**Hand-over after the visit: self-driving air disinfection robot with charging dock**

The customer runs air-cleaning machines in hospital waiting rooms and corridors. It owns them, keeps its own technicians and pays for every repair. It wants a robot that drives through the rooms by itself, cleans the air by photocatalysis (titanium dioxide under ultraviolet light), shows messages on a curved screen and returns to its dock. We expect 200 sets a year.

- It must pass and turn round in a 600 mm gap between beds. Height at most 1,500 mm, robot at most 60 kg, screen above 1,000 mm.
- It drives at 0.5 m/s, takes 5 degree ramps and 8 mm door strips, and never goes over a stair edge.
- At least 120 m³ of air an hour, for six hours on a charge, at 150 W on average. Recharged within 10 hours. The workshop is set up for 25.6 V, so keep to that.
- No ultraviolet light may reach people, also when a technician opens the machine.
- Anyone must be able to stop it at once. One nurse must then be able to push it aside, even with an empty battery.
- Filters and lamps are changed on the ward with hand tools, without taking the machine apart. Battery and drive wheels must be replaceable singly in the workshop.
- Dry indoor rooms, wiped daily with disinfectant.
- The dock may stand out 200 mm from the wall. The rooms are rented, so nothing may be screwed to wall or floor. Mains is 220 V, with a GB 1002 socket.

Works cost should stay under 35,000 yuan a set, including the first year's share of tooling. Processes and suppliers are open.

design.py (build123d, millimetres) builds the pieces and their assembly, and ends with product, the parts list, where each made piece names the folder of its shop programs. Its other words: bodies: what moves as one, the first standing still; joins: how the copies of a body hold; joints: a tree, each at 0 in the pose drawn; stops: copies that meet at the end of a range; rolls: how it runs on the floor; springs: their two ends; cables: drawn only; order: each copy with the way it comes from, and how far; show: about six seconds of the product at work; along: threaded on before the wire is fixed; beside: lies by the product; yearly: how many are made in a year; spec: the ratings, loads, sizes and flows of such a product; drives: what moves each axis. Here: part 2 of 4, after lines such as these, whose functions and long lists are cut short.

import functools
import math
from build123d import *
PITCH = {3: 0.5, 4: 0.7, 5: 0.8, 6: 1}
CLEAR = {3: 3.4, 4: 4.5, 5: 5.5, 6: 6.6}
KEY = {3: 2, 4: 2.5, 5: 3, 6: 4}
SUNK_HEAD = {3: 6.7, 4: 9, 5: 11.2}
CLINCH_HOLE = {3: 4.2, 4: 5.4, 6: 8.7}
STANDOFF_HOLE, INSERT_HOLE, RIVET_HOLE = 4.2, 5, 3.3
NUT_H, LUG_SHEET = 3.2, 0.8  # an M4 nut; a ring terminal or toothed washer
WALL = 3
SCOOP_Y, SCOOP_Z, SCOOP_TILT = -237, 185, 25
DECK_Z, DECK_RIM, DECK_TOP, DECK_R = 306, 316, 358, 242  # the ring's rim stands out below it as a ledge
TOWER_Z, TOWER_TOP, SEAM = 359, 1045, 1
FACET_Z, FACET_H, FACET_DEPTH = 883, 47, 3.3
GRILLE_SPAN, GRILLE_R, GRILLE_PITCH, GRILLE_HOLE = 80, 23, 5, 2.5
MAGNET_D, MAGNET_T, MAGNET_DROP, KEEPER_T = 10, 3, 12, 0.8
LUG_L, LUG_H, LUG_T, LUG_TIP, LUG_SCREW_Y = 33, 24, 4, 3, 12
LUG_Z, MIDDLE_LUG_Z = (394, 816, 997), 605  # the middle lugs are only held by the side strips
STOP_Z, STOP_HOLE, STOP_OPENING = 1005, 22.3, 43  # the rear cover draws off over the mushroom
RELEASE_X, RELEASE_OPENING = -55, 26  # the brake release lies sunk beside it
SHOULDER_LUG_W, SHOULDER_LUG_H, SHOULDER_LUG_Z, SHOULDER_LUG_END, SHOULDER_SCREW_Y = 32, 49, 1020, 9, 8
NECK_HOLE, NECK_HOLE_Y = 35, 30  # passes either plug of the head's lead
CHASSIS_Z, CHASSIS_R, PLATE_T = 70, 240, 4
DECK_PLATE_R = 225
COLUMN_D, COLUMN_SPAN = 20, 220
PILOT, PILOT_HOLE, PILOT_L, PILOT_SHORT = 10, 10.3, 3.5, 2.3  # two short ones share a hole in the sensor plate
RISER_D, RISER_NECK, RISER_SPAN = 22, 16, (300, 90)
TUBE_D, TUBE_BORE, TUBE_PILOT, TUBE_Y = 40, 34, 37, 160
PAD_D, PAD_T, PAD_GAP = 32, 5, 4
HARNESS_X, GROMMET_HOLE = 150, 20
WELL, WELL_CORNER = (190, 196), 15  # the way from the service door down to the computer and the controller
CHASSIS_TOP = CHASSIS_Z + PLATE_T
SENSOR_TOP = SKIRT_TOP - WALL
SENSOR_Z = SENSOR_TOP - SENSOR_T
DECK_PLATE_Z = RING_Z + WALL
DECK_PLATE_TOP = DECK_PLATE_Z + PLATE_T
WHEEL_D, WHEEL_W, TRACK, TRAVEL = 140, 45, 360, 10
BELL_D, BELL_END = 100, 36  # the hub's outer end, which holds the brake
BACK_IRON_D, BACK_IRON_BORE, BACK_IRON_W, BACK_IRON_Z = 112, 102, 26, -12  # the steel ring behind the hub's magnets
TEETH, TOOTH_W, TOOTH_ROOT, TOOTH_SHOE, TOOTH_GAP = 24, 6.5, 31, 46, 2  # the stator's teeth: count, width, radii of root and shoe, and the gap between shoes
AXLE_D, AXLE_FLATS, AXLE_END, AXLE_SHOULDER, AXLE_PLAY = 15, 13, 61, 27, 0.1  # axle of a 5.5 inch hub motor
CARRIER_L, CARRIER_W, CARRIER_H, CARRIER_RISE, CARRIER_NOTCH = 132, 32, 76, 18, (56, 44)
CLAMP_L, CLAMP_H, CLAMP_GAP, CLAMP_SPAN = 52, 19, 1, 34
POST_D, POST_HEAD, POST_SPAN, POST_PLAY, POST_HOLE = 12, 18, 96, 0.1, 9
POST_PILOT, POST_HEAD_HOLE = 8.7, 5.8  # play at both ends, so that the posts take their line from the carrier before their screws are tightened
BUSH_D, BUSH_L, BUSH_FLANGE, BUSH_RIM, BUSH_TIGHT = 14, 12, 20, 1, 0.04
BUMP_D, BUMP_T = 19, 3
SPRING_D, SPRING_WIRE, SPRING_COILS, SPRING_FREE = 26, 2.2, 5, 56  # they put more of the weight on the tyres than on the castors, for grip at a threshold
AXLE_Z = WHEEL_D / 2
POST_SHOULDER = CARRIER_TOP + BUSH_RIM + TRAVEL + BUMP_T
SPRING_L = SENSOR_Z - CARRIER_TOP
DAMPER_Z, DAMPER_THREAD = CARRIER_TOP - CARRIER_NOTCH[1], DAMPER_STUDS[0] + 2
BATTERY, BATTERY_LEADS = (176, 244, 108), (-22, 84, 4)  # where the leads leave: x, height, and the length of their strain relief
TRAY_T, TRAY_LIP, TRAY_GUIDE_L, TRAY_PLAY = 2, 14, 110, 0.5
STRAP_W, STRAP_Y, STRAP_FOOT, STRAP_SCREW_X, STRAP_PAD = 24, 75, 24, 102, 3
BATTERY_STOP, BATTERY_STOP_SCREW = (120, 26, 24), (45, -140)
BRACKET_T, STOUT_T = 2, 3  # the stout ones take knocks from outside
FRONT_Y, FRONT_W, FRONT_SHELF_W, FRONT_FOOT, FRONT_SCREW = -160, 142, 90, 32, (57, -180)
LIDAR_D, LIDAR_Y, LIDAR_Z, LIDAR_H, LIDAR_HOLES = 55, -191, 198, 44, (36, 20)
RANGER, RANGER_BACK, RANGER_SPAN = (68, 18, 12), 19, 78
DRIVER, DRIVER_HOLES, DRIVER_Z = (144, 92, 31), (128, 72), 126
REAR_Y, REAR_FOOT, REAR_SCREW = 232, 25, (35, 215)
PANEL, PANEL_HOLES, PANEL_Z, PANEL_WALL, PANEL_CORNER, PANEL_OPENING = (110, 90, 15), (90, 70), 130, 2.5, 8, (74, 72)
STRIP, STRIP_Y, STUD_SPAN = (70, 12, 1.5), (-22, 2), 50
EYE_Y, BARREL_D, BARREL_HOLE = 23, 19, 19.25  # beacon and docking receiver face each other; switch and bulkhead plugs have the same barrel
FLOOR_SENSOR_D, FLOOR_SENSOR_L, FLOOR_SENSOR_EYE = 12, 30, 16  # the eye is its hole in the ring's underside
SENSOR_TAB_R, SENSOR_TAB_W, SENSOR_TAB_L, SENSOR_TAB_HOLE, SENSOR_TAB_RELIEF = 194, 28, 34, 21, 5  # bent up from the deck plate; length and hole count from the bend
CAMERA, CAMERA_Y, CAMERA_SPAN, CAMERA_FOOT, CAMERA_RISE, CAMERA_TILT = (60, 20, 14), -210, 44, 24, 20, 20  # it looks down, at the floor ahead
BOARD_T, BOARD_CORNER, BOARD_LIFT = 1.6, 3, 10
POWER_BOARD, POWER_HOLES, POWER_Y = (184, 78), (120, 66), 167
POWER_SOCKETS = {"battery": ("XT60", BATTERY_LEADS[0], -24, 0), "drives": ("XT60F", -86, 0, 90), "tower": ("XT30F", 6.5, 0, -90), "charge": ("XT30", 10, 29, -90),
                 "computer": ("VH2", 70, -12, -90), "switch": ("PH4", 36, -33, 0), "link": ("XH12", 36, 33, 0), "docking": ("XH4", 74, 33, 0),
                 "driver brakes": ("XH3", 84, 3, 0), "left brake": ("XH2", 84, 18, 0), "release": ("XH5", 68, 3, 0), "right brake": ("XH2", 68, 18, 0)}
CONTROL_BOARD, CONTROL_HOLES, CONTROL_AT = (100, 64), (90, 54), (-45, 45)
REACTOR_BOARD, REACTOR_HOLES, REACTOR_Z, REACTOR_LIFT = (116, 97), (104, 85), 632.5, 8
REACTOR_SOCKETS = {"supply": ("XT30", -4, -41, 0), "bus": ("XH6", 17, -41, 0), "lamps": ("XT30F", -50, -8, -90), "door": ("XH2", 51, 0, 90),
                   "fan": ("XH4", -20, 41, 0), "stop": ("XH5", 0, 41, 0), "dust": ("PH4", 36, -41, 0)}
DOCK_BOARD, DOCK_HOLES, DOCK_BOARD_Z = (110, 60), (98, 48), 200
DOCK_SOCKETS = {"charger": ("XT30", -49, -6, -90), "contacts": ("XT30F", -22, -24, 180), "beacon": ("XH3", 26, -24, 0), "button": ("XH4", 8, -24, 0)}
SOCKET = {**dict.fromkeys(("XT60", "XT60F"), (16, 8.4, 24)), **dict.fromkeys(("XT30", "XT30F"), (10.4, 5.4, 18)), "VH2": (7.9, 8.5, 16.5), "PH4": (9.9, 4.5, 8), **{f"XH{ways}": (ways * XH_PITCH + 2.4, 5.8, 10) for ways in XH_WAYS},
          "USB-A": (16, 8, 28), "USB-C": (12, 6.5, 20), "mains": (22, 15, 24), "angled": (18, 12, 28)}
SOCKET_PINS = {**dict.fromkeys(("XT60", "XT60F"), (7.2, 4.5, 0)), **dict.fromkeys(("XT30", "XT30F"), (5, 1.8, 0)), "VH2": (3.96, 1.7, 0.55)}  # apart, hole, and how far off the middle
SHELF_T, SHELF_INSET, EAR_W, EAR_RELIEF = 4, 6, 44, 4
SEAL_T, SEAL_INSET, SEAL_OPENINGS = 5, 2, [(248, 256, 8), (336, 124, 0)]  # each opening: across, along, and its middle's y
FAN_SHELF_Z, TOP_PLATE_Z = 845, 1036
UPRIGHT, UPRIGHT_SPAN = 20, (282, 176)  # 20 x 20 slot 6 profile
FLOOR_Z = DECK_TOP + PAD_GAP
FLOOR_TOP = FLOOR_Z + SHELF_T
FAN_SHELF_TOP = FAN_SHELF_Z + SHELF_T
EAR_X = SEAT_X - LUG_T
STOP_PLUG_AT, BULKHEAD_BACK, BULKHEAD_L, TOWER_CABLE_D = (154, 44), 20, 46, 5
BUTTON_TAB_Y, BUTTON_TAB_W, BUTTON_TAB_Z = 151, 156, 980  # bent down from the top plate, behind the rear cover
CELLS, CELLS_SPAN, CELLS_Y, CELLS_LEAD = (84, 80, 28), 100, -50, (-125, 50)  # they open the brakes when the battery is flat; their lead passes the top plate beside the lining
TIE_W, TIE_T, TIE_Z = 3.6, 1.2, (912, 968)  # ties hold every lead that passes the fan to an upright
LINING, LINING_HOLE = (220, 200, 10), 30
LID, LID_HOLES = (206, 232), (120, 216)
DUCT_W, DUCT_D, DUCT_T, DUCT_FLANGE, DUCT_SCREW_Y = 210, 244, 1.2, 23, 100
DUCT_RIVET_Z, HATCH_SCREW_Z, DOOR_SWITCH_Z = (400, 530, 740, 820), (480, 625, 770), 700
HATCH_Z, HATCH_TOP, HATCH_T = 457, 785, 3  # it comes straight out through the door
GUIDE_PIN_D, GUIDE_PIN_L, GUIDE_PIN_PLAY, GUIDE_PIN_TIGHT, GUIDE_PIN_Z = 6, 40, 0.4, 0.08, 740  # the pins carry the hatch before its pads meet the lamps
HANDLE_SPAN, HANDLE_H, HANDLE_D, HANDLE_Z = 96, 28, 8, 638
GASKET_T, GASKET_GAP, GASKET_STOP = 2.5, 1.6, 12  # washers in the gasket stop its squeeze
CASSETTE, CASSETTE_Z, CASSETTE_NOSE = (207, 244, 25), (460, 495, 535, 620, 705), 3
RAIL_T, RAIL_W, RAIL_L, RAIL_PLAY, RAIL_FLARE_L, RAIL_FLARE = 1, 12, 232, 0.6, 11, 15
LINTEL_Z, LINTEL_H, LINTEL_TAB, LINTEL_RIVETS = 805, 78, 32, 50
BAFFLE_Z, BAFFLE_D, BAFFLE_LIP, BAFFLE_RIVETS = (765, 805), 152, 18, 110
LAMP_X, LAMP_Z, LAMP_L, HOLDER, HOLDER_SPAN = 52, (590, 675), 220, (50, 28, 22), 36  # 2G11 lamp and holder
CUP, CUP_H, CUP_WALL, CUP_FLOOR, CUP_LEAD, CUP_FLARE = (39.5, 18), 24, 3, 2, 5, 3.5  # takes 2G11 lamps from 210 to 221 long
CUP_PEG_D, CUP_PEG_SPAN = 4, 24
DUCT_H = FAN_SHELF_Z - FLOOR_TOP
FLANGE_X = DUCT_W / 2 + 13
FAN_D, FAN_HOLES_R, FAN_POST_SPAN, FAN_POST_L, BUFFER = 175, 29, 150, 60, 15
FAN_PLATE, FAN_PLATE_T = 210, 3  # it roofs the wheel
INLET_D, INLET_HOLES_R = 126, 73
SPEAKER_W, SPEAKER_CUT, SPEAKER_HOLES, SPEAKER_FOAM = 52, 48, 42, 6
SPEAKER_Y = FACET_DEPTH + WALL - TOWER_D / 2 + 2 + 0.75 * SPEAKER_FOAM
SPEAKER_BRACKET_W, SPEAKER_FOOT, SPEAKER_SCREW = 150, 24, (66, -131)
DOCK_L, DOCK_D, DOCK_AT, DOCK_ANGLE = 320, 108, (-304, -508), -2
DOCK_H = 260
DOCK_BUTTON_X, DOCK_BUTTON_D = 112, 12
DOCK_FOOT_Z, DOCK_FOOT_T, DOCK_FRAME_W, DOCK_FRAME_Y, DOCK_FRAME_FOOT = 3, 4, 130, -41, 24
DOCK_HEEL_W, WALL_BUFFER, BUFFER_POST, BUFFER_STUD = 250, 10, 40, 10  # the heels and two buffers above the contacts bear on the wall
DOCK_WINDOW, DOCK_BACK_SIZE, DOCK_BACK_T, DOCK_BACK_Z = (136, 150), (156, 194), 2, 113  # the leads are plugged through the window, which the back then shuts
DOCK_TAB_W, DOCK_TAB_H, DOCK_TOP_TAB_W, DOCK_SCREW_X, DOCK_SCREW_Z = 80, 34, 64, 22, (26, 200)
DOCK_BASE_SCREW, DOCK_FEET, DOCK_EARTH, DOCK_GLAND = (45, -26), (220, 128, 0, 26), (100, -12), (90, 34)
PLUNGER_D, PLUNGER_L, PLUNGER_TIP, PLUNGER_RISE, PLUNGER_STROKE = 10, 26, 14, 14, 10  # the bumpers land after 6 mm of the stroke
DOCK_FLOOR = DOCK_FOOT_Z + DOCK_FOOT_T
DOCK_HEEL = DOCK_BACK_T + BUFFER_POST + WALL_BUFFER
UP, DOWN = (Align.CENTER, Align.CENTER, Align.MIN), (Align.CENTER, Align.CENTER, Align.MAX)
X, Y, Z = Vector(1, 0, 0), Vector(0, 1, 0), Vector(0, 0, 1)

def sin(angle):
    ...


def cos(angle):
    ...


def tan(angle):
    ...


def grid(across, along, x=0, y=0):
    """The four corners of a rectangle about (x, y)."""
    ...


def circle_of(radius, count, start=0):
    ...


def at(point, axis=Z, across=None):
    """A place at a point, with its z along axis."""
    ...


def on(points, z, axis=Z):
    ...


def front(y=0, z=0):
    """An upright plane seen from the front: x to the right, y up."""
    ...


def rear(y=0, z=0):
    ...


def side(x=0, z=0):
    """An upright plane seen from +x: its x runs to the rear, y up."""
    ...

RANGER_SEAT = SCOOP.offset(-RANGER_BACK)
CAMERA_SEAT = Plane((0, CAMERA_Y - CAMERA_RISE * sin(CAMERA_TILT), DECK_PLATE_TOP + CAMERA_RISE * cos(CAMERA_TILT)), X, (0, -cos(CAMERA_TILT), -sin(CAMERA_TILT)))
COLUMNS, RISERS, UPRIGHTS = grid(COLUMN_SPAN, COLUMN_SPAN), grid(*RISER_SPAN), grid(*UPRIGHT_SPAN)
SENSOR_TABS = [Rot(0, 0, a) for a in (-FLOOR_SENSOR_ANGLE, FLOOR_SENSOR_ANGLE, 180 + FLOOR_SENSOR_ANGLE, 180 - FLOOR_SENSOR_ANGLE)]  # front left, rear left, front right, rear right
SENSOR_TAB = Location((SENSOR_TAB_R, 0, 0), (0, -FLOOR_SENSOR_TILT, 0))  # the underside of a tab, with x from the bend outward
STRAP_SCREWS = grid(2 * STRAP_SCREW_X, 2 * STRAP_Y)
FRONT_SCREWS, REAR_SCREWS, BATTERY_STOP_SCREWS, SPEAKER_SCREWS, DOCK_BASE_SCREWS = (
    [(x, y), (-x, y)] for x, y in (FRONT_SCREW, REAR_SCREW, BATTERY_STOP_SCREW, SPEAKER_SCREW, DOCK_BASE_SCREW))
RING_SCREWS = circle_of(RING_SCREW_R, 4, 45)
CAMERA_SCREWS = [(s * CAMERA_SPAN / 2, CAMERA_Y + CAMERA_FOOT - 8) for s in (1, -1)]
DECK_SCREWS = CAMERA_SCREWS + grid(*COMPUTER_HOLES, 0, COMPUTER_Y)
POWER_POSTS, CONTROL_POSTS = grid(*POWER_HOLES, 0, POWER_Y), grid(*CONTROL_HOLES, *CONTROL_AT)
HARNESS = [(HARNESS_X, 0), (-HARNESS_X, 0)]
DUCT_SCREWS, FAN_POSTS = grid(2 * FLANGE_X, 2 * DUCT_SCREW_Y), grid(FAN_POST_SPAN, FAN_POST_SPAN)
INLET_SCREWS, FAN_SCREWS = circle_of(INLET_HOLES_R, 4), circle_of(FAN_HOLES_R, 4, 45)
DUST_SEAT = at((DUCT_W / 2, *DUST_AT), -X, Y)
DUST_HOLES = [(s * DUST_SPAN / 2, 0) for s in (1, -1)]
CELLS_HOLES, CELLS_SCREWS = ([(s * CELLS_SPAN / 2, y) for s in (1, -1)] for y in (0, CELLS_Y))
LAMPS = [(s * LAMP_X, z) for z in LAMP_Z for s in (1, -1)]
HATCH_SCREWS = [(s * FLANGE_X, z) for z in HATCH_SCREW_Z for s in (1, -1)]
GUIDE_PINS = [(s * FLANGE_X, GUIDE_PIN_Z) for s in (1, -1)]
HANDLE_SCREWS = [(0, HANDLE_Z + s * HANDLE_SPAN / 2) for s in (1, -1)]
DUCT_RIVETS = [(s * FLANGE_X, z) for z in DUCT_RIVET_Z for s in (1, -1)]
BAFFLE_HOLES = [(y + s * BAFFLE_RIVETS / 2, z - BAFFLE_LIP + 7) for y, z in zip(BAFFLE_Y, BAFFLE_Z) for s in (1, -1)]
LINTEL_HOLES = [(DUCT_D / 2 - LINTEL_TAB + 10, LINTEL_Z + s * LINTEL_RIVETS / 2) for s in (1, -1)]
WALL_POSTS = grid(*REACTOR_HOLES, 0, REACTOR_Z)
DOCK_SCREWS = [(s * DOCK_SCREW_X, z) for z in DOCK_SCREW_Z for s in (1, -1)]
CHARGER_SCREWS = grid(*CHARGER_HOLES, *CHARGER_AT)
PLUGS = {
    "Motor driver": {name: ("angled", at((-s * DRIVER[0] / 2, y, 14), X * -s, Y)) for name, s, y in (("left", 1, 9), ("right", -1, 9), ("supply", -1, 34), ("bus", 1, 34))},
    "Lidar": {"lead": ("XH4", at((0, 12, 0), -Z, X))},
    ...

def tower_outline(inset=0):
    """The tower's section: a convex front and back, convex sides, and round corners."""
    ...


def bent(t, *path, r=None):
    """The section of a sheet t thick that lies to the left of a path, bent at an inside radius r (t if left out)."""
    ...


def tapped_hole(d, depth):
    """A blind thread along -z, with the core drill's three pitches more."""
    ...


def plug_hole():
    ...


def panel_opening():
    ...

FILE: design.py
def make_deck_plate():
    """Four tabs are bent up from its rim for the floor sensors."""
    root, tip = SENSOR_TAB_R - 2 * PLATE_T, (SENSOR_TAB * Pos(SENSOR_TAB_L, 0)).position
    with BuildPart() as plate:
        with BuildSketch():
            Circle(DECK_PLATE_R)
            with Locations(*[turn * Pos(root + 30, 0) for turn in SENSOR_TABS]):
                RectangleRounded(60, SENSOR_TAB_W + 2 * SENSOR_TAB_RELIEF, 1.4, mode=Mode.SUBTRACT)
            for d, points in ((PILOT_HOLE, COLUMNS), (CLEAR[6], RISERS), (4, RING_SCREWS + DECK_SCREWS), (STANDOFF_HOLE, CONTROL_POSTS), (TUBE_PILOT + 0.3, [(0, TUBE_Y)])):
                with Locations(*points):
                    Circle(d / 2, mode=Mode.SUBTRACT)
        extrude(amount=PLATE_T)
        with BuildPart(mode=Mode.PRIVATE) as tab:
            extrude(front() * bent(PLATE_T, (root - PLATE_T, 0), (SENSOR_TAB_R, 0), (tip.X, tip.Z)), amount=SENSOR_TAB_W / 2, both=True)
            with Locations(SENSOR_TAB * Pos(SENSOR_TAB_HOLE, 0)):
                Cylinder(FLOOR_SENSOR_D / 2 + 0.15, 3 * PLATE_T, mode=Mode.SUBTRACT)
        with Locations(*SENSOR_TABS):
            add(tab.part)
    return plate.part


def shaft_profile(*steps, edge=0.5):
    """Half of a stepped shaft from z = 0 up; each step is (diameter, the z where it ends). Outside corners are chamfered."""
    points, z = [(0, 0)], 0
    for d, end in steps:
        points, z = points + [(d / 2, z), (d / 2, end)], end
    points.append((0, z))
    turns = [(Vector(b) - Vector(a)).cross(Vector(c) - Vector(b)).Z for a, b, c in zip(points, points[1:], points[2:])]
    with BuildSketch() as half:
        Polygon(*points, align=None)
        chamfer([half.vertices().sort_by_distance(p)[0] for p, turn in zip(points[1:], turns) if turn > 0], edge)
    return half.sketch


COLUMN_L, PILLAR_L = SENSOR_Z - CHASSIS_TOP, DECK_PLATE_Z - SENSOR_TOP
COLUMN_STEPS = [(PILOT, PILOT_L), (COLUMN_D, PILOT_L + COLUMN_L), (PILOT, PILOT_L + COLUMN_L + PILOT_SHORT)]
PILLAR_STEPS = [(PILOT, PILOT_SHORT), (COLUMN_D, PILOT_SHORT + PILLAR_L), (PILOT, PILOT_SHORT + PILLAR_L + PILOT_L)]
RISER_STEPS = [(RISER_D, DECK_TOP - WALL - DECK_PLATE_TOP), (RISER_NECK, FLOOR_Z - DECK_PLATE_TOP), (PILOT, FLOOR_Z + PILOT_L - DECK_PLATE_TOP)]
POST_STEPS = [(POST_PILOT, PILOT_L), (POST_D - POST_PLAY, PILOT_L + POST_SHOULDER - CHASSIS_TOP), (POST_HEAD, PILOT_L + COLUMN_L)]
TUBE_STEPS = [(TUBE_PILOT, PLATE_T), (TUBE_D, PLATE_T + DECK_PLATE_Z - SENSOR_TOP - 0.2), (TUBE_PILOT, 2 * PLATE_T + DECK_PLATE_Z - SENSOR_TOP)]
THREAD_DEPTH, LONG_THREAD = 15, 22


def stay(steps, thread, depth):
    """A turned stay, tapped at both ends."""
    with BuildPart() as part:
        revolve(Plane.XZ * shaft_profile(*steps), axis=Axis.Z)
        with Locations(at((0, 0, 0), -Z), at((0, 0, steps[-1][1]))):
            add(tapped_hole(thread, depth), mode=Mode.SUBTRACT)
    return part.part


def make_column():
    return stay(COLUMN_STEPS, 6, LONG_THREAD)


def make_riser():
    return stay(RISER_STEPS, 6, THREAD_DEPTH)


def make_guide_post():
    return stay(POST_STEPS, 5, LONG_THREAD)


def make_pillar():
    with BuildPart() as pillar:
        revolve(Plane.XZ * shaft_profile(*PILLAR_STEPS), axis=Axis.Z)
        Hole(CLEAR[6] / 2)
    return pillar.part


def make_cable_tube():
    with BuildPart() as tube:
        revolve(Plane.XZ * shaft_profile(*TUBE_STEPS), axis=Axis.Z)
        Hole(TUBE_BORE / 2)
    return tube.part


def ring_of(outside, bore, high, z=0):
    with BuildPart() as ring:
        with BuildSketch(Plane.XY.offset(z)):
            Circle(outside / 2)
            Circle(bore / 2, mode=Mode.SUBTRACT)
        extrude(amount=high)
    return ring.part


def make_module_pad():
    return ring_of(PAD_D, RISER_NECK + 0.5, PAD_T)


def make_bump_ring():
    return ring_of(BUMP_D, POST_D - 0.2, BUMP_T)


def make_wheel_spring():  # drawn as the tube that its coils take up
    return ring_of(SPRING_D, SPRING_D - 2 * SPRING_WIRE, SPRING_L)


def make_wheel_carrier():
    """The axle runs along x through the origin."""
    with BuildPart() as carrier:
        with BuildSketch(Plane.XY.offset(CARRIER_RISE)):
            RectangleRounded(CARRIER_W, CARRIER_L, 4)
        extrude(amount=CARRIER_H)
        with Locations((0, 0, CARRIER_RISE + CARRIER_H)):
            Box(CARRIER_W, *CARRIER_NOTCH, align=DOWN, mode=Mode.SUBTRACT)
        with Locations((0, 0, CLAMP_GAP / 2)):
            Box(CARRIER_W, CLAMP_L, CARRIER_RISE, align=UP)
        Box(CARRIER_W, AXLE_D + AXLE_PLAY, AXLE_FLATS, mode=Mode.SUBTRACT)  # takes the axle's flats
        with Locations((0, POST_SPAN / 2), (0, -POST_SPAN / 2)):
            Hole(BUSH_D / 2)
        chamfer([e for e in carrier.edges().filter_by(GeomType.CIRCLE) if e.is_closed], BUSH_RIM)
        with Locations(*on([(0, CLAMP_SPAN / 2), (0, -CLAMP_SPAN / 2)], CLAMP_GAP / 2, -Z)):
            add(tapped_hole(6, THREAD_DEPTH), mode=Mode.SUBTRACT)
        with Locations((0, 0, DAMPER_Z - AXLE_Z)):
            add(tapped_hole(5, DAMPER_THREAD), mode=Mode.SUBTRACT)
    return carrier.part


def make_axle_cap():
    with BuildPart() as cap:
        with BuildSketch(Plane.XY.offset(-CLAMP_GAP / 2)):
            RectangleRounded(CARRIER_W, CLAMP_L, 3)
            with Locations((0, CLAMP_SPAN / 2), (0, -CLAMP_SPAN / 2)):
                Circle(CLEAR[6] / 2, mode=Mode.SUBTRACT)
        extrude(amount=-CLAMP_H)
        Box(CARRIER_W, AXLE_D + AXLE_PLAY, AXLE_FLATS, mode=Mode.SUBTRACT)
    return cap.part


def make_battery_tray():
    """Open at the front: the straps stay on, and the battery slides between the guides and under the pads to the rear lip."""
    x, y = (size / 2 + TRAY_PLAY + TRAY_T for size in BATTERY[:2])
    with BuildPart() as tray:
        extrude(side() * bent(TRAY_T, (-BATTERY[1] / 2, 0), (y, 0), (y, TRAY_LIP)), amount=x - 3 * TRAY_T, both=True)
        extrude(front() * bent(TRAY_T, (-x, TRAY_LIP), (-x, 0), (x, 0), (x, TRAY_LIP)), amount=TRAY_GUIDE_L / 2, both=True)
        with BuildSketch():
            with Locations((0, STRAP_Y), (0, -STRAP_Y)):
                RectangleRounded(2 * STRAP_SCREW_X + 20, STRAP_W, 3)
        extrude(amount=TRAY_T)
        with Locations(*STRAP_SCREWS):
            Hole(CLEAR[4] / 2)
    return tray.part


def make_battery_stop():
    wide, foot, high = BATTERY_STOP
    y = -BATTERY[1] / 2 - TRAY_PLAY
    with BuildPart() as stop:
        extrude(side() * bent(TRAY_T, (y - foot, 0), (y, 0), (y, high)), amount=wide / 2, both=True)
        with Locations(*BATTERY_STOP_SCREWS):
            Hole(CLEAR[4] / 2)
    return stop.part


def make_battery_strap():
    x, high = BATTERY[0] / 2 + TRAY_PLAY, BATTERY[2] + 2
    with BuildPart() as strap:
        extrude(front() * bent(TRAY_T, (-x - STRAP_FOOT, 0), (-x, 0), (-x, high), (x, high), (x, 0), (x + STRAP_FOOT, 0)), amount=STRAP_W / 2, both=True)
        with Locations((STRAP_SCREW_X, 0), (-STRAP_SCREW_X, 0)):
            Hole(CLEAR[4] / 2)
    return strap.part


def make_strap_pad():
    with BuildPart() as pad:
        with BuildSketch():
            RectangleRounded(BATTERY[0] - 16, STRAP_W - 2, 2)
        extrude(amount=STRAP_PAD)
    return pad.part


def make_front_bracket():
    """Carries the motor driver on its web, the lidar on its shelf and the ranging module on its lip."""
    y, seat = FRONT_Y, RANGER_SEAT.origin
    nose = seat.Y + (LIDAR_Z - seat.Z) * tan(SCOOP_TILT)
    tip = RANGER_SEAT.from_local_coords((0, -RANGER[1] / 2 - 2))
    with BuildPart() as bracket:
        extrude(side() * bent(BRACKET_T, (y - FRONT_FOOT, CHASSIS_TOP), (y, CHASSIS_TOP), (y, LIDAR_Z), (nose, LIDAR_Z), (tip.Y, tip.Z)), amount=FRONT_W / 2, both=True)
        with Locations(*[(s * (FRONT_SHELF_W / 2 + 30), y, LIDAR_Z) for s in (1, -1)]):  # the shelf is narrower than the web
            Box(60, 200, 24, mode=Mode.SUBTRACT)
        with Locations(*[(s * (FRONT_SHELF_W / 2 + 30), seat.Y, seat.Z) for s in (1, -1)]):
            Box(60, 60, 60, mode=Mode.SUBTRACT)
        with Locations((0, y, CHASSIS_TOP)):  # the way to the lidar's screws
            Box(64, 2 * FRONT_FOOT + 2, 20, mode=Mode.SUBTRACT)
        holes = [(CLEAR[4], on(FRONT_SCREWS, CHASSIS_TOP)), (CLEAR[3], on(grid(*LIDAR_HOLES, 0, LIDAR_Y), LIDAR_Z)),
                 (CLEAR[4], [front(y, DRIVER_Z).location * Pos(p) for p in grid(*DRIVER_HOLES)]),
                 (CLINCH_HOLE[3], [RANGER_SEAT.location * Pos(s * RANGER_SPAN / 2, 0) for s in (1, -1)])]
        for d, places in holes:
            with Locations(*places):
                Cylinder(d / 2, 3 * BRACKET_T, mode=Mode.SUBTRACT)
        for unit, place in (("Lidar", Pos(0, LIDAR_Y, LIDAR_Z)), ("Ranging module", RANGER_SEAT.location)):
            extrude(place * PLUGS[unit]["lead"][1] * plug_hole(), amount=BRACKET_T, mode=Mode.SUBTRACT)
    return bracket.part


def panel_cutout():
    """What a bracket needs behind a contact panel: an opening, and holes for four clinch nuts."""
    with BuildSketch() as cutout:
        RectangleRounded(*PANEL_OPENING, 5)
        with Locations(*grid(*PANEL_HOLES)):
            Circle(CLINCH_HOLE[4] / 2)
    return cutout.sketch


def make_rear_bracket():
    with BuildPart() as bracket:
        extrude(side() * bent(STOUT_T, (REAR_Y - REAR_FOOT, CHASSIS_TOP), (REAR_Y, CHASSIS_TOP), (REAR_Y, PANEL_Z + PANEL[1] / 2)), amount=PANEL[0] / 2, both=True)
        extrude(rear(REAR_Y, PANEL_Z) * panel_cutout(), amount=STOUT_T, both=True, mode=Mode.SUBTRACT)
        with Locations(*on(REAR_SCREWS, CHASSIS_TOP)):
            Cylinder(CLEAR[4] / 2, 3 * STOUT_T, mode=Mode.SUBTRACT)
    return bracket.part


def make_camera_bracket():
    top = CAMERA_SEAT.from_local_coords((0, CAMERA[1] / 2))
    with BuildPart() as bracket:
        extrude(side() * bent(BRACKET_T, (top.Y, top.Z), (CAMERA_Y, DECK_PLATE_TOP), (CAMERA_Y + CAMERA_FOOT, DECK_PLATE_TOP)), amount=CAMERA[0] / 2, both=True)
        with Locations(*on(CAMERA_SCREWS, DECK_PLATE_TOP)):
            Cylinder(CLEAR[4] / 2, 3 * BRACKET_T, mode=Mode.SUBTRACT)
        with BuildSketch(CAMERA_SEAT):
            add(plug_hole())
            with GridLocations(CAMERA_SPAN, 0, 2, 1):
                Circle(CLEAR[3] / 2)
        extrude(amount=-BRACKET_T, mode=Mode.SUBTRACT)
    return bracket.part


def panel_room():
    with BuildPart() as room:
        with BuildSketch():
            RectangleRounded(PANEL[0] - 2 * PANEL_WALL, PANEL[1] - 2 * PANEL_WALL, PANEL_CORNER - PANEL_WALL)
        extrude(amount=PANEL[2] - PANEL_WALL, taper=1)
        fillet(room.edges().group_by(Axis.Z)[-1], 1)
        with Locations(*grid(*PANEL_HOLES)):
            Cone(4.2, 4.5, PANEL[2] - PANEL_WALL, align=UP, mode=Mode.SUBTRACT)
    return room.part


def make_contact_panel():
    """Insulates the charging contacts: on the robot two strips cover the plungers' holes, on the dock four bumpers the studs' holes."""
    with BuildPart() as panel:
        with BuildSketch():
            RectangleRounded(PANEL[0], PANEL[1], PANEL_CORNER)
        extrude(amount=PANEL[2], taper=1)
        fillet(panel.edges().group_by(Axis.Z)[-1], 2)
        add(panel_room(), mode=Mode.SUBTRACT)
        with Locations(*on(grid(*PANEL_HOLES), PANEL[2])):  # countersunk, with draft
            Cone(CLEAR[4] / 2 - 0.1, CLEAR[4] / 2 + 0.15, PANEL[2], align=DOWN, mode=Mode.SUBTRACT)
            Cone(0, SUNK_HEAD[4] / 2, SUNK_HEAD[4] / 2, align=DOWN, mode=Mode.SUBTRACT)
        with Locations(*[(s * STUD_SPAN / 2, y) for y in STRIP_Y for s in (1, -1)]):
            Hole(CLEAR[4] / 2)
        with Locations(*[(0, y) for y in STRIP_Y]):
            Hole(PLUNGER_D / 2 + 0.1)
        with Locations((0, EYE_Y)):
            Hole(BARREL_HOLE / 2)
    return panel.part


def make_charging_strip():
    with BuildPart() as strip:
        with BuildSketch():
            SlotOverall(*STRIP[:2])
            with GridLocations(STUD_SPAN, 0, 2, 1):
                Circle(2, mode=Mode.SUBTRACT)
        extrude(amount=STRIP[2])
    return strip.part


def board(size, holes, sockets=()):
    """A bare board with its screw holes, and the holes for the pins of its power sockets."""
    with BuildPart() as bare:
        with BuildSketch():
            RectangleRounded(*size, BOARD_CORNER)
            with Locations(*grid(*holes)):
                Circle(1.6, mode=Mode.SUBTRACT)
            for kind, x, y, turn in sockets:
                if kind in SOCKET_PINS:
                    apart, d, aside = SOCKET_PINS[kind]
                    with Locations(Location((x, y), turn) * Pos(0, aside)), GridLocations(apart, 0, 2, 1):
                        Circle(d / 2, mode=Mode.SUBTRACT)
        extrude(amount=BOARD_T)
    return bare.part


def make_power_board():
    return board(POWER_BOARD, POWER_HOLES, POWER_SOCKETS.values())


def make_controller_board():
    return board(CONTROL_BOARD, CONTROL_HOLES)


def make_reactor_board():
    return board(REACTOR_BOARD, REACTOR_HOLES, REACTOR_SOCKETS.values())


def make_dock_board():
    return board(DOCK_BOARD, DOCK_HOLES, DOCK_SOCKETS.values())


# ---------------------------------------------------------------- frame of the tower and reactor

def shelf(z, lug_z, holes, ear_holes=()):
    """A plate of the tower's section at height z, with an ear at each side that reaches the lugs at lug_z."""
    rises, root = lug_z > z, EAR_X - 4 * SHELF_T
    reach = lug_z - z + (14 if rises else -14)
    path = [(root, 0), (EAR_X, 0), (EAR_X, reach)] if rises else [(EAR_X, reach), (EAR_X, SHELF_T), (root, SHELF_T)]
    with BuildPart() as plate:
        with BuildSketch():
            add(tower_outline(SHELF_INSET))
            with Locations((root + 20, 0), (-root - 20, 0)):
                RectangleRounded(40, EAR_W + 2 * EAR_RELIEF, 1.4, mode=Mode.SUBTRACT)
            for d, points in holes:
                with Locations(*points):
                    Circle(d / 2, mode=Mode.SUBTRACT)
        extrude(amount=SHELF_T)
        with BuildPart(mode=Mode.PRIVATE) as ear:
            extrude(front() * bent(SHELF_T, *path), amount=EAR_W / 2, both=True)
            for d, y, high in [(3, 0, lug_z), (4, LUG_SCREW_Y, lug_z), (4, -LUG_SCREW_Y, lug_z), *ear_holes]:
                with Locations(at((EAR_X, y, high - z), X)):
                    Cylinder(d / 2, 3 * SHELF_T, mode=Mode.SUBTRACT)
        with PolarLocations(0, 2):
            add(ear.part)
    return plate.part


def make_tower_floor():
    with BuildPart() as plate:
        add(shelf(FLOOR_Z, LUG_Z[0], [(PILOT_HOLE, RISERS), (CLEAR[5], UPRIGHTS), (4, DUCT_SCREWS + grid(*LID_HOLES)), (GROMMET_HOLE, HARNESS)]))
        with BuildSketch():
            RectangleRounded(*WELL, WELL_CORNER)
        extrude(amount=SHELF_T, mode=Mode.SUBTRACT)
    return plate.part


def make_floor_lid():
    with BuildPart() as lid:
        with BuildSketch():
            RectangleRounded(*LID, 6)
            with Locations(*grid(*LID_HOLES)):
                Circle(CLEAR[4] / 2, mode=Mode.SUBTRACT)
        extrude(amount=DUCT_T)
    return lid.part


def make_fan_shelf():
    with BuildPart() as plate:
        add(shelf(FAN_SHELF_Z, LUG_Z[1], [(INLET_D, [(0, 0)]), (4, DUCT_SCREWS + INLET_SCREWS + FAN_POSTS + SPEAKER_SCREWS), (BARREL_HOLE, [STOP_PLUG_AT]), (GROMMET_HOLE, HARNESS)]))
        with BuildSketch():
            with Locations(*UPRIGHTS):
                RectangleRounded(UPRIGHT + 0.6, UPRIGHT + 0.6, 1.5)
        extrude(amount=SHELF_T, mode=Mode.SUBTRACT)
    return plate.part


def make_top_plate():
    """A tab at its rear carries the stop button and the brake release, so that no lead goes to a cover."""
    root = BUTTON_TAB_Y - 4 * SHELF_T
    with BuildPart() as plate:
        add(shelf(TOP_PLATE_Z, LUG_Z[2], [(CLEAR[5], UPRIGHTS), (BARREL_HOLE, [(0, NECK_HOLE_Y)]), (4, CELLS_SCREWS), (GROMMET_HOLE, [CELLS_LEAD])], [(4, s * SHOULDER_SCREW_Y, SHOULDER_LUG_Z) for s in (1, -1)]))
        with BuildSketch():
            with Locations((0, root + 20)):
                RectangleRounded(BUTTON_TAB_W + 2 * EAR_RELIEF, 40, 1.4)
        extrude(amount=SHELF_T, mode=Mode.SUBTRACT)
        extrude(side() * bent(SHELF_T, (BUTTON_TAB_Y, BUTTON_TAB_Z - TOP_PLATE_Z), (BUTTON_TAB_Y, SHELF_T), (root, SHELF_T)), amount=BUTTON_TAB_W / 2, both=True)
        for d, x in ((STOP_HOLE, 0), (BARREL_HOLE, RELEASE_X)):
            with Locations(at((x, BUTTON_TAB_Y, STOP_Z - TOP_PLATE_Z), Y)):
                Cylinder(d / 2, 3 * SHELF_T, mode=Mode.SUBTRACT)
    return plate.part


def upright_section():
    with BuildSketch() as section:
        RectangleRounded(UPRIGHT, UPRIGHT, 1.5)
        Circle((5 - PITCH[5]) / 2, mode=Mode.SUBTRACT)
        with PolarLocations(0, 4):
            Polygon((11, 3.1), (8.2, 3.1), (8.2, 5.5), (6.8, 5.5), (4.6, 3.3), (4.6, -3.3), (6.8, -5.5), (8.2, -5.5), (8.2, -3.1), (11, -3.1), align=None, mode=Mode.SUBTRACT)
    return section.sketch

def make_shelf_seal():
    """Parts the fan's outlet from its intake: its rim presses on covers and side strips, and its fingers fill the uprights' slots."""
    with BuildPart() as seal:
        with BuildSketch():
            add(tower_outline(SEAL_INSET))
            for across, along, y in SEAL_OPENINGS:
                with Locations((0, y)):
                    RectangleRounded(across, along, 4, mode=Mode.SUBTRACT)
            with Locations((0, SPEAKER_Y + SPEAKER_FOOT)):
                RectangleRounded(SPEAKER_BRACKET_W + 3, 2 * SPEAKER_FOOT + 1, 1, mode=Mode.SUBTRACT)
            with Locations(*UPRIGHTS):
                add(Face(upright_section().face().outer_wire()), mode=Mode.SUBTRACT)
        extrude(amount=SEAL_T)
    return seal.part


def make_upright():
    with BuildPart() as upright:
        extrude(upright_section(), amount=TOP_PLATE_Z - FLOOR_TOP)
        with Locations(at((0, 0, 0), -Z), at((0, 0, TOP_PLATE_Z - FLOOR_TOP))):
            Cylinder(2.5, THREAD_DEPTH, align=DOWN, mode=Mode.SUBTRACT)
    return upright.part


def duct_side():
    """A pan with four flanges turned outward, as it stands at +x."""
    x, rim, relief = DUCT_W / 2, DUCT_W / 2 + DUCT_FLANGE, 3 * DUCT_T
    with BuildPart() as wall:
        extrude(Plane.XY.offset(FLOOR_TOP + relief) * bent(DUCT_T, (rim, DUCT_D / 2), (x, DUCT_D / 2), (x, -DUCT_D / 2), (rim, -DUCT_D / 2)), amount=DUCT_H - 2 * relief)
        extrude(front() * bent(DUCT_T, (rim, FAN_SHELF_Z), (x, FAN_SHELF_Z), (x, FLOOR_TOP), (rim, FLOOR_TOP)), amount=DUCT_D / 2 - relief, both=True)
        holes = [(CLEAR[4], [at((FLANGE_X, y, z)) for y in (DUCT_SCREW_Y, -DUCT_SCREW_Y) for z in (FLOOR_TOP, FAN_SHELF_Z)]),
                 (RIVET_HOLE, [at((FLANGE_X, -DUCT_D / 2, z), Y) for z in DUCT_RIVET_Z] + [at((x, y, z), X) for y, z in BAFFLE_HOLES + LINTEL_HOLES]),
                 (CLINCH_HOLE[4], [at((FLANGE_X, DUCT_D / 2, z), Y) for z in HATCH_SCREW_Z]), (STANDOFF_HOLE, [at((x, y, z), X) for y, z in WALL_POSTS]),
                 (GUIDE_PIN_D + GUIDE_PIN_PLAY, [at((FLANGE_X, DUCT_D / 2, GUIDE_PIN_Z), Y)])]
        for d, places in holes:
            with Locations(*places):
                Cylinder(d / 2, 3 * DUCT_T, mode=Mode.SUBTRACT)
    return wall.part


def make_left_duct_side():
    """It also carries the door switch and the dust sensor."""
    with BuildPart() as wall:
        add(duct_side())
        with Locations(at((FLANGE_X, DUCT_D / 2, DOOR_SWITCH_Z), Y)):
            Cylinder(5.1, 3 * DUCT_T, mode=Mode.SUBTRACT)
        with BuildSketch(DUST_SEAT):
            add(plug_hole())
            with Locations(*DUST_HOLES):
                Circle(CLINCH_HOLE[3] / 2)
        extrude(amount=-DUCT_T, mode=Mode.SUBTRACT)
    return wall.part


def make_right_duct_side():
    with BuildPart() as wall:
        mirror(duct_side(), about=Plane.YZ)
    return wall.part


def make_duct_front():
    with BuildPart() as sheet:
        with BuildSketch():
            with Locations((0, FLOOR_TOP + DUCT_H / 2)):
                RectangleRounded(DUCT_W + 2 * DUCT_FLANGE, DUCT_H - 0.6, 2)
            for d, points in ((RIVET_HOLE, DUCT_RIVETS), (10.3, LAMPS), (CLEAR[3], [(x + s * HOLDER_SPAN / 2, z) for x, z in LAMPS for s in (1, -1)])):
                with Locations(*points):
                    Circle(d / 2, mode=Mode.SUBTRACT)
        extrude(amount=DUCT_T)
    return sheet.part


def hatch_outline():
    with BuildSketch() as outline:
        with Locations((0, (HATCH_Z + HATCH_TOP) / 2)):
            RectangleRounded(DUCT_W + 2 * DUCT_FLANGE, HATCH_TOP - HATCH_Z, 4)
        with Locations(*HATCH_SCREWS):
            Circle(CLEAR[4] / 2, mode=Mode.SUBTRACT)
    return outline.sketch


def make_hatch():
    with BuildPart() as hatch:
        with BuildSketch():
            add(hatch_outline())
            for d, points in ((GUIDE_PIN_D, GUIDE_PINS), (CLEAR[4], HANDLE_SCREWS), (CUP_PEG_D + 0.2, [(x + s * CUP_PEG_SPAN / 2, z) for x, z in LAMPS for s in (1, -1)])):
                with Locations(*points):
                    Circle(d / 2, mode=Mode.SUBTRACT)
        extrude(amount=HATCH_T)
    return hatch.part


def make_hatch_gasket():
    """A frame, with a bar behind the filters so that no air slips past them."""
    with BuildPart() as gasket:
        with BuildSketch():
            add(hatch_outline())
            low, high = CASSETTE_Z[1] + CASSETTE[2], BAFFLE_Z[0] - 5
            with Locations((0, (low + high) / 2)):
                RectangleRounded(DUCT_W - 8, high - low, 4, mode=Mode.SUBTRACT)
            with Locations(*HATCH_SCREWS):
                Circle(GASKET_STOP / 2 + 0.3, mode=Mode.SUBTRACT)
            with Locations((-FLANGE_X, DOOR_SWITCH_Z)):
                Circle(7, mode=Mode.SUBTRACT)
            with Locations(*GUIDE_PINS):
                Circle(GUIDE_PIN_D / 2 + 1, mode=Mode.SUBTRACT)
        extrude(amount=GASKET_T)
    return gasket.part


def cup_body(grow, floor):
    """The shape that takes a lamp's tip, grown all round: one degree of draft, then a funnel."""
    throat = CUP_H - CUP_LEAD
    with BuildPart() as body:
        for z, more in ((floor, (floor - CUP_FLOOR) * tan(1)), (throat, (throat - CUP_FLOOR) * tan(1)), (CUP_H, CUP_FLARE)):
            with BuildSketch(Plane.XY.offset(z)):
                SlotOverall(*[size + 2 * (grow + more) for size in CUP])
        loft(ruled=True)
    return body.part


def make_lamp_pad():
    """A silicone cup, located in the hatch by two pegs; it gathers a lamp's tip and steadies it."""
    with BuildPart() as pad:
        add(cup_body(CUP_WALL, 0))
        add(cup_body(0, CUP_FLOOR), mode=Mode.SUBTRACT)
        with GridLocations(CUP_PEG_SPAN, 0, 2, 1):
            Cone(CUP_PEG_D / 2 - 0.1, CUP_PEG_D / 2, HATCH_T, align=DOWN)
    return pad.part


def make_rail():
    """A channel whose flanges flare at the rear end."""
    low, high, end = -RAIL_T, CASSETTE[2] + RAIL_PLAY + RAIL_T, RAIL_L / 2 - RAIL_FLARE_L
    tip, rise = end + RAIL_FLARE_L * cos(RAIL_FLARE), RAIL_FLARE_L * sin(RAIL_FLARE)
    with BuildPart() as rail:
        extrude(front(-RAIL_L / 2) * bent(RAIL_T, (-RAIL_W, low), (0, low), (0, high), (-RAIL_W, high)), amount=-(RAIL_L / 2 + end - 4))
        for path in ([(0, low), (end, low), (tip, low - rise)], [(tip, high + rise), (end, high), (0, high)]):
            extrude(side(-RAIL_W) * bent(RAIL_T, *path), amount=RAIL_W - 4 * RAIL_T, dir=X)
    return rail.part


def make_baffle():
    x = DUCT_W / 2
    with BuildPart() as baffle:
        extrude(front() * bent(DUCT_T, (x, -BAFFLE_LIP), (x, 0), (-x, 0), (-x, -BAFFLE_LIP)), amount=BAFFLE_D / 2, both=True)
        with Locations(*[at((0, s * BAFFLE_RIVETS / 2, 7 - BAFFLE_LIP), X) for s in (1, -1)]):
            Hole(RIVET_HOLE / 2)
    return baffle.part


def make_lintel():
    """Closes the duct's back above the hatch opening, and gives the gasket a seat."""
    x, y = DUCT_W / 2, DUCT_D / 2
    with BuildPart() as lintel:
        extrude(bent(DUCT_T, (x, y - LINTEL_TAB), (x, y), (-x, y), (-x, y - LINTEL_TAB)), amount=LINTEL_H / 2, both=True)
        with Locations(*[at((0, y, z - LINTEL_Z), X) for y, z in LINTEL_HOLES]):
            Hole(RIVET_HOLE / 2)
    return lintel.part


def make_fan_plate():
    with BuildPart() as plate:
        with BuildSketch():
            RectangleRounded(FAN_PLATE, FAN_PLATE, 30)
            Circle(8, mode=Mode.SUBTRACT)
            with Locations(*FAN_POSTS, *FAN_SCREWS):
                Circle(CLEAR[4] / 2, mode=Mode.SUBTRACT)
        extrude(amount=FAN_PLATE_T)
    return plate.part


def make_speaker_bracket():
    with BuildPart() as bracket:
        extrude(side() * bent(BRACKET_T, (SPEAKER_Y, FACET_Z + SPEAKER_W / 2 + 4), (SPEAKER_Y, FAN_SHELF_TOP), (SPEAKER_Y + SPEAKER_FOOT, FAN_SHELF_TOP)), amount=SPEAKER_BRACKET_W / 2, both=True)
        with BuildSketch(rear(SPEAKER_Y, FACET_Z)):
            with GridLocations(GRILLE_SPAN, 0, 2, 1):
                Circle(SPEAKER_CUT / 2)
                with Locations(*grid(SPEAKER_HOLES, SPEAKER_HOLES)):
                    Circle(CLINCH_HOLE[3] / 2)
        extrude(amount=BRACKET_T, mode=Mode.SUBTRACT)
        with Locations(*on(SPEAKER_SCREWS, FAN_SHELF_TOP)):
            Cylinder(CLEAR[4] / 2, 3 * BRACKET_T, mode=Mode.SUBTRACT)
    return bracket.part


def make_speaker_ring():
    return ring_of(SPEAKER_W, SPEAKER_W - 2 * SPEAKER_FOAM, SPEAKER_FOAM)


def make_acoustic_lining():
    with BuildPart() as lining:
        with BuildSketch():
            RectangleRounded(*LINING[:2], 20)
            with Locations((0, NECK_HOLE_Y)):
                Circle(LINING_HOLE / 2, mode=Mode.SUBTRACT)
        extrude(amount=LINING[2])
    return lining.part


# ---------------------------------------------------------------- dock

def make_dock_case():
    with BuildPart() as case:
        with BuildSketch(Plane.XY.offset(DOCK_FLOOR)):
            SlotOverall(DOCK_L, DOCK_D)
            SlotOverall(DOCK_L - 2 * WALL, DOCK_D - 2 * WALL, mode=Mode.SUBTRACT)
            with Locations((0, DOCK_D / 2)):  # the seam
                Rectangle(SEAM, 4 * WALL, mode=Mode.SUBTRACT)
        extrude(amount=DOCK_H - DOCK_FLOOR)
        extrude(front(-DOCK_D / 2, PANEL_Z) * panel_opening(), amount=-WALL, mode=Mode.SUBTRACT)
        with BuildSketch(front(DOCK_D / 2)):
            with Locations(*DOCK_SCREWS):
                Circle(CLEAR[4] / 2)
            with Locations(DOCK_GLAND):
                Circle(6.1)
            with Locations((0, DOCK_BACK_Z)):
                RectangleRounded(*DOCK_WINDOW, 6)
        extrude(amount=WALL, mode=Mode.SUBTRACT)
    return case.part


def make_dock_back():
    with BuildPart() as back:
        with BuildSketch():
            RectangleRounded(*DOCK_BACK_SIZE, 6)
            with Locations(*[(x, z - DOCK_BACK_Z) for x, z in DOCK_SCREWS]):
                Circle(CLEAR[4] / 2, mode=Mode.SUBTRACT)
            with GridLocations(DOCK_WINDOW[0] / 2 - 4, 12, 2, 10):  # the charger's vents
                SlotOverall(DOCK_WINDOW[0] / 2 - 14, 4, mode=Mode.SUBTRACT)
        extrude(amount=DOCK_BACK_T)
    return back.part


def make_dock_top():
    with BuildPart() as top:
        with BuildSketch():
            SlotOverall(DOCK_L - 2 * WALL - 0.3, DOCK_D - 2 * WALL - 0.3)
            with Locations((DOCK_BUTTON_X, 0)):
                Circle(DOCK_BUTTON_D / 2 + 0.1, mode=Mode.SUBTRACT)
        extrude(amount=WALL)
    return top.part


def dock_foot_outline():
    with BuildSketch() as outline:
        SlotOverall(DOCK_L, DOCK_D)
        with Locations((0, DOCK_D / 2)):
            RectangleRounded(DOCK_HEEL_W, 2 * DOCK_HEEL, 12)
        with Locations((0, DOCK_D / 2 - WALL + DOCK_HEEL - 3 * DOCK_FOOT_T)):
            RectangleRounded(DOCK_TAB_W + 2 * DOCK_FOOT_T, 2 * DOCK_HEEL, 1.4, mode=Mode.SUBTRACT)
    return outline.sketch


def make_dock_foot():
    """Its rim is broken on both faces, and drawn square"""
    y, t = DOCK_D / 2 - WALL, DOCK_FOOT_T
    with BuildPart() as foot:
        with BuildSketch(Plane.XY.offset(DOCK_FOOT_Z)):
            add(dock_foot_outline())
            with Locations(*DOCK_BASE_SCREWS, *CHARGER_SCREWS, DOCK_EARTH):
                Circle(2, mode=Mode.SUBTRACT)
        extrude(amount=t)
        extrude(side() * bent(t, (y - 3 * t, DOCK_FOOT_Z), (y, DOCK_FOOT_Z), (y, DOCK_TAB_H)), amount=DOCK_TAB_W / 2, both=True)
        with Locations(*[at((x, y, z), Y) for x, z in DOCK_SCREWS[:2]]):
            Cylinder(2, 3 * t, mode=Mode.SUBTRACT)
    return foot.part


def make_dock_frame():
    y, back, top = DOCK_FRAME_Y, DOCK_D / 2 - WALL, DOCK_H - WALL
    with BuildPart() as frame:
        extrude(side() * bent(STOUT_T, (back, DOCK_SCREW_Z[1] - 9), (back, top), (y, top), (y, DOCK_FLOOR), (y + DOCK_FRAME_FOOT, DOCK_FLOOR)), amount=DOCK_FRAME_W / 2, both=True)
        with Locations(*[(s * DOCK_FRAME_W / 2, back, top) for s in (1, -1)]):  # the tab is narrow, to let a driver reach the board's screws
            Box(DOCK_FRAME_W - DOCK_TOP_TAB_W, 8 * STOUT_T, DOCK_H, mode=Mode.SUBTRACT)
        extrude(front(y, PANEL_Z) * panel_cutout(), amount=STOUT_T, both=True, mode=Mode.SUBTRACT)
        with Locations(*[at((x, y, z), Y) for x, z in grid(*DOCK_HOLES, 0, DOCK_BOARD_Z)]):
            Cylinder(STANDOFF_HOLE / 2, 3 * STOUT_T, mode=Mode.SUBTRACT)
        with Locations(*on(DOCK_BASE_SCREWS, DOCK_FLOOR)):
            Cylinder(CLEAR[4] / 2, 3 * STOUT_T, mode=Mode.SUBTRACT)
        with Locations(*[at((x, back, z), Y) for x, z in DOCK_SCREWS[2:]]):
            Cylinder(CLINCH_HOLE[4] / 2, 3 * STOUT_T, mode=Mode.SUBTRACT)
    return frame.part


# ---------------------------------------------------------------- standard parts

def screw(d, length, head):
    """ISO 7380 "button", ISO 7380-2 "flanged", ISO 4762 "cap" or ISO 10642 "sunk"; the shank points to -z."""
    r, tip = d / 2, 0.1 * d
    wide = {"button": {3: 5.7, 4: 7.6, 5: 9.5, 6: 10.5}, "flanged": {5: 11.8, 6: 13.6}, "cap": {4: 7, 5: 8.5, 6: 10}, "sunk": SUNK_HEAD}[head][d] / 2
    top = {"button": 0.55 * d, "flanged": 0.55 * d, "cap": d, "sunk": 0}[head]
    crown = {"button": [(r, 0), (wide, 0), (wide, 0.1 * d), (0.8 * wide, 0.7 * top), (0.5 * wide, top)],
             "flanged": [(r, 0), (wide, 0), (wide, 0.2 * d), (0.75 * wide, 0.2 * d), (0.4 * wide, top)],
             "cap": [(r, 0), (wide, 0), (wide, top - tip), (wide - tip, top)], "sunk": [(r, r - wide), (wide, 0)]}[head]
    with BuildPart() as part:
        with BuildSketch(Plane.XZ):
            Polygon((0, -length), (r - tip, -length), (r, tip - length), *crown, (0, top), align=None)
        revolve(axis=Axis.Z)
        with BuildSketch(Plane.XY.offset(top)):
            RegularPolygon((KEY[d] + (head == "cap")) / 2, 6, major_radius=False)
        extrude(amount=-0.4 * d, mode=Mode.SUBTRACT)
    return part.part


def hexagon(flats, bore, high, z=0):
    with BuildPart() as part:
        with BuildSketch(Plane.XY.offset(z)):
            RegularPolygon(flats / 2, 6, major_radius=False)
            Circle(bore / 2, mode=Mode.SUBTRACT)
        extrude(amount=high)
    return part.part


def revolved(*points):
    with BuildPart() as part:
        with BuildSketch(Plane.XZ):
            Polygon(*points, align=None)
        revolve(axis=Axis.Z)
    return part.part


def make_tapping_screw():
    return revolved((0, -9.5), (0.3, -9.5), (1.45, -7.2), (1.45, 0), (2.75, 0), (2.75, 1.3), (1.8, 2.4), (0, 2.4))


def clinch_nut(d):
    wide, high = {3: (6.3, 1.5), 4: (7.9, 2), 6: (11, 4)}[d]
    return revolved((d / 2, -0.9), (CLINCH_HOLE[d] / 2, -0.9), (CLINCH_HOLE[d] / 2, 0), (wide / 2, 0), (wide / 2, high), (d / 2, high))


def lock_nut(d):
    """ISO 10511"""
    flats, metal, high = {4: (7, NUT_H, 5), 5: (8, 4.7, 6.2)}[d]
    with BuildPart() as nut:
        add(hexagon(flats, d, metal))
        add(revolved((d / 2, metal), (flats / 2 - 0.2, metal), (flats / 2 - 0.7, high), (d / 2, high)))
    return nut.part


def make_stud():
    return revolved((0, 0), (2, 0), (2, 11.5), (1.55, 12), (0, 12))


def make_guide_pin():
    """Its ribbed collar is pressed flush into the sheet at z = 0; the other end is pointed. The ribs are drawn as a plain band"""
    r = GUIDE_PIN_D / 2
    collar = r + GUIDE_PIN_TIGHT / 2
    return revolved((0, 0), (collar, 0), (collar, HATCH_T - 0.5), (r, HATCH_T), (r, GUIDE_PIN_L - 5), (1, GUIDE_PIN_L), (0, GUIDE_PIN_L))


def make_magnet():
    with BuildPart() as magnet:
        Cylinder(MAGNET_D / 2, MAGNET_T, align=UP)
        chamfer(magnet.edges().filter_by(GeomType.CIRCLE), 0.15)
    return magnet.part


def make_handle():
    with BuildPart() as handle:
        with BuildLine(Plane.YZ) as bow:
            FilletPolyline(*[(s * HANDLE_SPAN / 2, z) for s, z in ((-1, 0), (-1, HANDLE_H - HANDLE_D / 2), (1, HANDLE_H - HANDLE_D / 2), (1, 0))], radius=HANDLE_D)
        with BuildSketch():
            with Locations((0, -HANDLE_SPAN / 2)):
                Circle(HANDLE_D / 2)
        sweep(path=bow.line)
        with GridLocations(0, HANDLE_SPAN, 1, 2):
            Cylinder(2, 10, align=UP, mode=Mode.SUBTRACT)
    return handle.part


def make_wall_buffer():
    """A tapered rubber stop; its M4 stud points to -z."""
    return revolved((0, -6), (2, -6), (2, 0), (7.5, 0), (6.4, WALL_BUFFER - 0.8), (5.6, WALL_BUFFER), (0, WALL_BUFFER))


def make_buffer_post():
    """Male-female M4 hexagon standoff with turned ends; the undercut stud points to -z."""
    long, flats, stud, undercut = BUFFER_POST, 7, BUFFER_STUD, 1.5 * PITCH[4]
    with BuildPart() as post:
        Cylinder(0.59 * flats, long, align=UP)
        chamfer(post.edges().filter_by(GeomType.CIRCLE), 0.08 * flats)
        with BuildSketch():
            RegularPolygon(flats / 2, 6, major_radius=False, rotation=30)
        extrude(amount=long, mode=Mode.INTERSECT)
        with Locations((0, 0, long)):
            Cylinder(2, stud, align=DOWN, mode=Mode.SUBTRACT)
        Cylinder(2 - 0.65 * PITCH[4], undercut, align=DOWN)
        with Locations((0, 0, -undercut)):
            Cylinder(2, stud - undercut, align=DOWN)
        chamfer(post.edges().group_by(Axis.Z)[0], 0.6 * PITCH[4])
    return post.part


def make_ring_terminal():
    with BuildPart() as lug:
        with BuildSketch():
            Circle(4)
            Rectangle(8, 3, align=(Align.MAX, Align.CENTER))
            Circle(2.15, mode=Mode.SUBTRACT)
        extrude(amount=LUG_SHEET)
        with Locations(at((-7, 0, 2.2), -X)):
            Cylinder(2.2, 10, align=UP)
    return lug.part


def make_rivet():
    grip = 2 * DUCT_T
    return revolved((1, -grip - 3.2), (1.8, -grip - 3.2), (2.3, -grip - 1.2), (1.6, -grip), (1.6, 0), (3.35, 0), (3.35, 0.45), (2, 1.1), (1, 1.3))


def make_bush():
    r, low = (BUSH_D + BUSH_TIGHT) / 2, BUSH_RIM - BUSH_L
    return revolved((POST_D / 2, low), (r - 0.45, low), (r, low + 0.8), (r, 0), (BUSH_FLANGE / 2, 0), (BUSH_FLANGE / 2, BUSH_RIM), (POST_D / 2 + 0.3, BUSH_RIM), (POST_D / 2, BUSH_RIM - 0.3))


def grommet(hole, bore, t):
    r = hole / 2
    return revolved((bore / 2, -t - 2), (r, -t - 2), (r + 1.5, -t), (r, -t), (r, 0), (r + 2, 0), (r + 2, 2), (bore / 2, 2))


def make_cable_tie():
    """Drawn shut round a bundle."""
    with BuildPart() as tie:
        add(ring_of(13 + 2 * TIE_T, 13, TIE_W))
        with Locations((0, 9, 0)):
            Box(5.5, 4.4, 5.5, align=UP)
    return tie.part


def make_upright_tie():
    """Drawn shut round an upright and the lead on its +y face."""
    half = UPRIGHT / 2
    with BuildPart() as tie:
        with BuildSketch() as loop:
            Polygon((-half, -half), (half, -half), (half, half), (0, half + TOWER_CABLE_D + 0.4), (-half, half), align=None)
            fillet(loop.vertices(), 1.5)
            inside = loop.sketch_local
            offset(amount=TIE_T)
            add(inside, mode=Mode.SUBTRACT)
        extrude(amount=TIE_W)
        with Locations((0, -half - 2.5, 0)):
            Box(5.5, 4.4, 5.5, align=UP)
    return tie.part


def spacer(length, stud=8):
    """Male-female M4 hexagon standoff; the stud points to -z."""
    with BuildPart() as part:
        with BuildSketch():
            RegularPolygon(3.5, 6, major_radius=False)
        extrude(amount=length)
        Cylinder(2, stud, align=DOWN)
        with Locations((0, 0, length)):
            Cylinder(2, 12, align=DOWN, mode=Mode.SUBTRACT)
    return part.part


def make_buffer():
    with BuildPart() as buffer:
        Cylinder(BUFFER / 2, BUFFER, align=UP)
        Cylinder(2, 10, align=DOWN)
        with Locations((0, 0, BUFFER)):
            Cylinder(2, 10, align=UP)
    return buffer.part


def socket(kind):
    """A keyed socket and its plug, as one piece"""
    long, wide, high = SOCKET[kind]
    with BuildPart() as part:
        with BuildSketch() as section:
            Rectangle(long, wide)
            chamfer(section.vertices().group_by(Axis.X)[0], wide / 4)
        extrude(amount=0.65 * high)
        Box(long - 2.6, wide - 1.2, high, align=UP)
    return part.part


def with_plugs(name, housing):
    """A bought unit with its leads' plugs in their sockets."""
    with BuildPart() as unit:
        add(housing)
        for kind, place in PLUGS[name].values():
            with Locations(place):
                add(socket(kind))
    return unit.part


def make_bulkhead():
    """A round keyed panel socket with its plug screwed on, as one piece"""
    r = BARREL_D / 2
    return revolved((0, -BULKHEAD_BACK), (r - 2, -BULKHEAD_BACK), (r - 2, -12), (r, -12), (r, 0), (12, 0), (12, 2.5), (10, 2.5), (10, 4.5), (11.75, 4.5), (11.75, 16.5),
                    (10.5, 16.5), (10.5, BULKHEAD_L - 11), (7, BULKHEAD_L - 8), (7, BULKHEAD_L), (0, BULKHEAD_L))


# ---------------------------------------------------------------- bought units unless said

def make_hub_axle():
    """The hub motor's axis is z, which points outboard from the middle of the tyre."""
    with BuildPart() as axle:
        add(revolved((4, -AXLE_END), (AXLE_D / 2, -AXLE_END), (AXLE_D / 2, -12), (10, -12), (10, 24), (AXLE_D / 2, 24), (AXLE_D / 2, 32.5), (0, 32.5), (0, -5), (4, -5)))
        with Locations(*[(0, s * (AXLE_FLATS / 2 + 2), -AXLE_END) for s in (1, -1)]):
            Box(AXLE_D, 4, AXLE_END - AXLE_SHOULDER, align=UP, mode=Mode.SUBTRACT)
    return axle.part


def hub_slots():
    """The room for the winding, between the stator's parallel teeth."""
    with BuildSketch() as slots:
        Circle(TOOTH_SHOE)
        Circle(TOOTH_ROOT, mode=Mode.SUBTRACT)
        with PolarLocations(TOOTH_SHOE, TEETH, 180 / TEETH):
            Rectangle(TOOTH_SHOE, TOOTH_W, mode=Mode.SUBTRACT)
    return slots.sketch


def make_hub_stator():
    with BuildPart() as stator:
        add(revolved((10, -4), (26, -4), (26, -9), (47.4, -9), (47.4, 11), (26, 11), (26, 6), (10, 6)))
        extrude(hub_slots(), amount=12, both=True, mode=Mode.SUBTRACT)
        with PolarLocations(TOOTH_SHOE, TEETH):
            Box(2 * TOOTH_GAP, TOOTH_GAP, WHEEL_W, mode=Mode.SUBTRACT)
    return stator.part


def make_hub_winding():
    with BuildPart() as winding:
        add(ring_of(2 * TOOTH_SHOE, 61, 5, -14))
        add(ring_of(2 * TOOTH_SHOE, 61, 5, 11))
        extrude(hub_slots(), amount=12, both=True)
    return winding.part


def make_hub_encoder():
    return ring_of(59, 43, 1.6, -10.6)


def make_hub_brake():
    """The coil body, fast on the axle. Its springs press the plate on the rotor's lining unless the coil has current; drawn released."""
    return revolved((10, 17), (45, 17), (45, 28), (21, 28), (21, 20), (10, 20))


def make_hub_back_iron():
    """It is cast into the rotor's rim and carries the flux from magnet to magnet."""
    return ring_of(BACK_IRON_D, BACK_IRON_BORE, BACK_IRON_W, BACK_IRON_Z)


def make_hub_rotor():
    r, bore = BELL_D / 2, BACK_IRON_BORE / 2
    with BuildPart() as rotor:
        add(revolved((0, 33.5), (14, 33.5), (14, 33), (16, 33), (16, 24), (20, 24), (20, 32), (r - 3, 32), (r - 3, 18), (bore, 18), (bore, -19), (58, -19), (58, 22), (r, 22), (r, BELL_END), (0, BELL_END)))
        add(make_hub_back_iron(), mode=Mode.SUBTRACT)
    return rotor.part


def make_hub_magnets():
    with BuildPart() as magnets:
        add(ring_of(BACK_IRON_BORE, 96, 22, -10))
        with PolarLocations(48, 20):
            Box(4.6, 1, 30, mode=Mode.SUBTRACT)
    return magnets.part


def make_hub_cover():
    with BuildPart() as cover:
        add(revolved((7.7, -23), (58, -23), (58, -19), (20, -19), (20, -12), (16, -12), (16, -21), (14, -21), (14, -21.5), (7.7, -21.5)))
        with Locations(*on(circle_of(54.5, 6), -23)):  # screw heads
            Cylinder(2.75, 2, align=DOWN)
    return cover.part
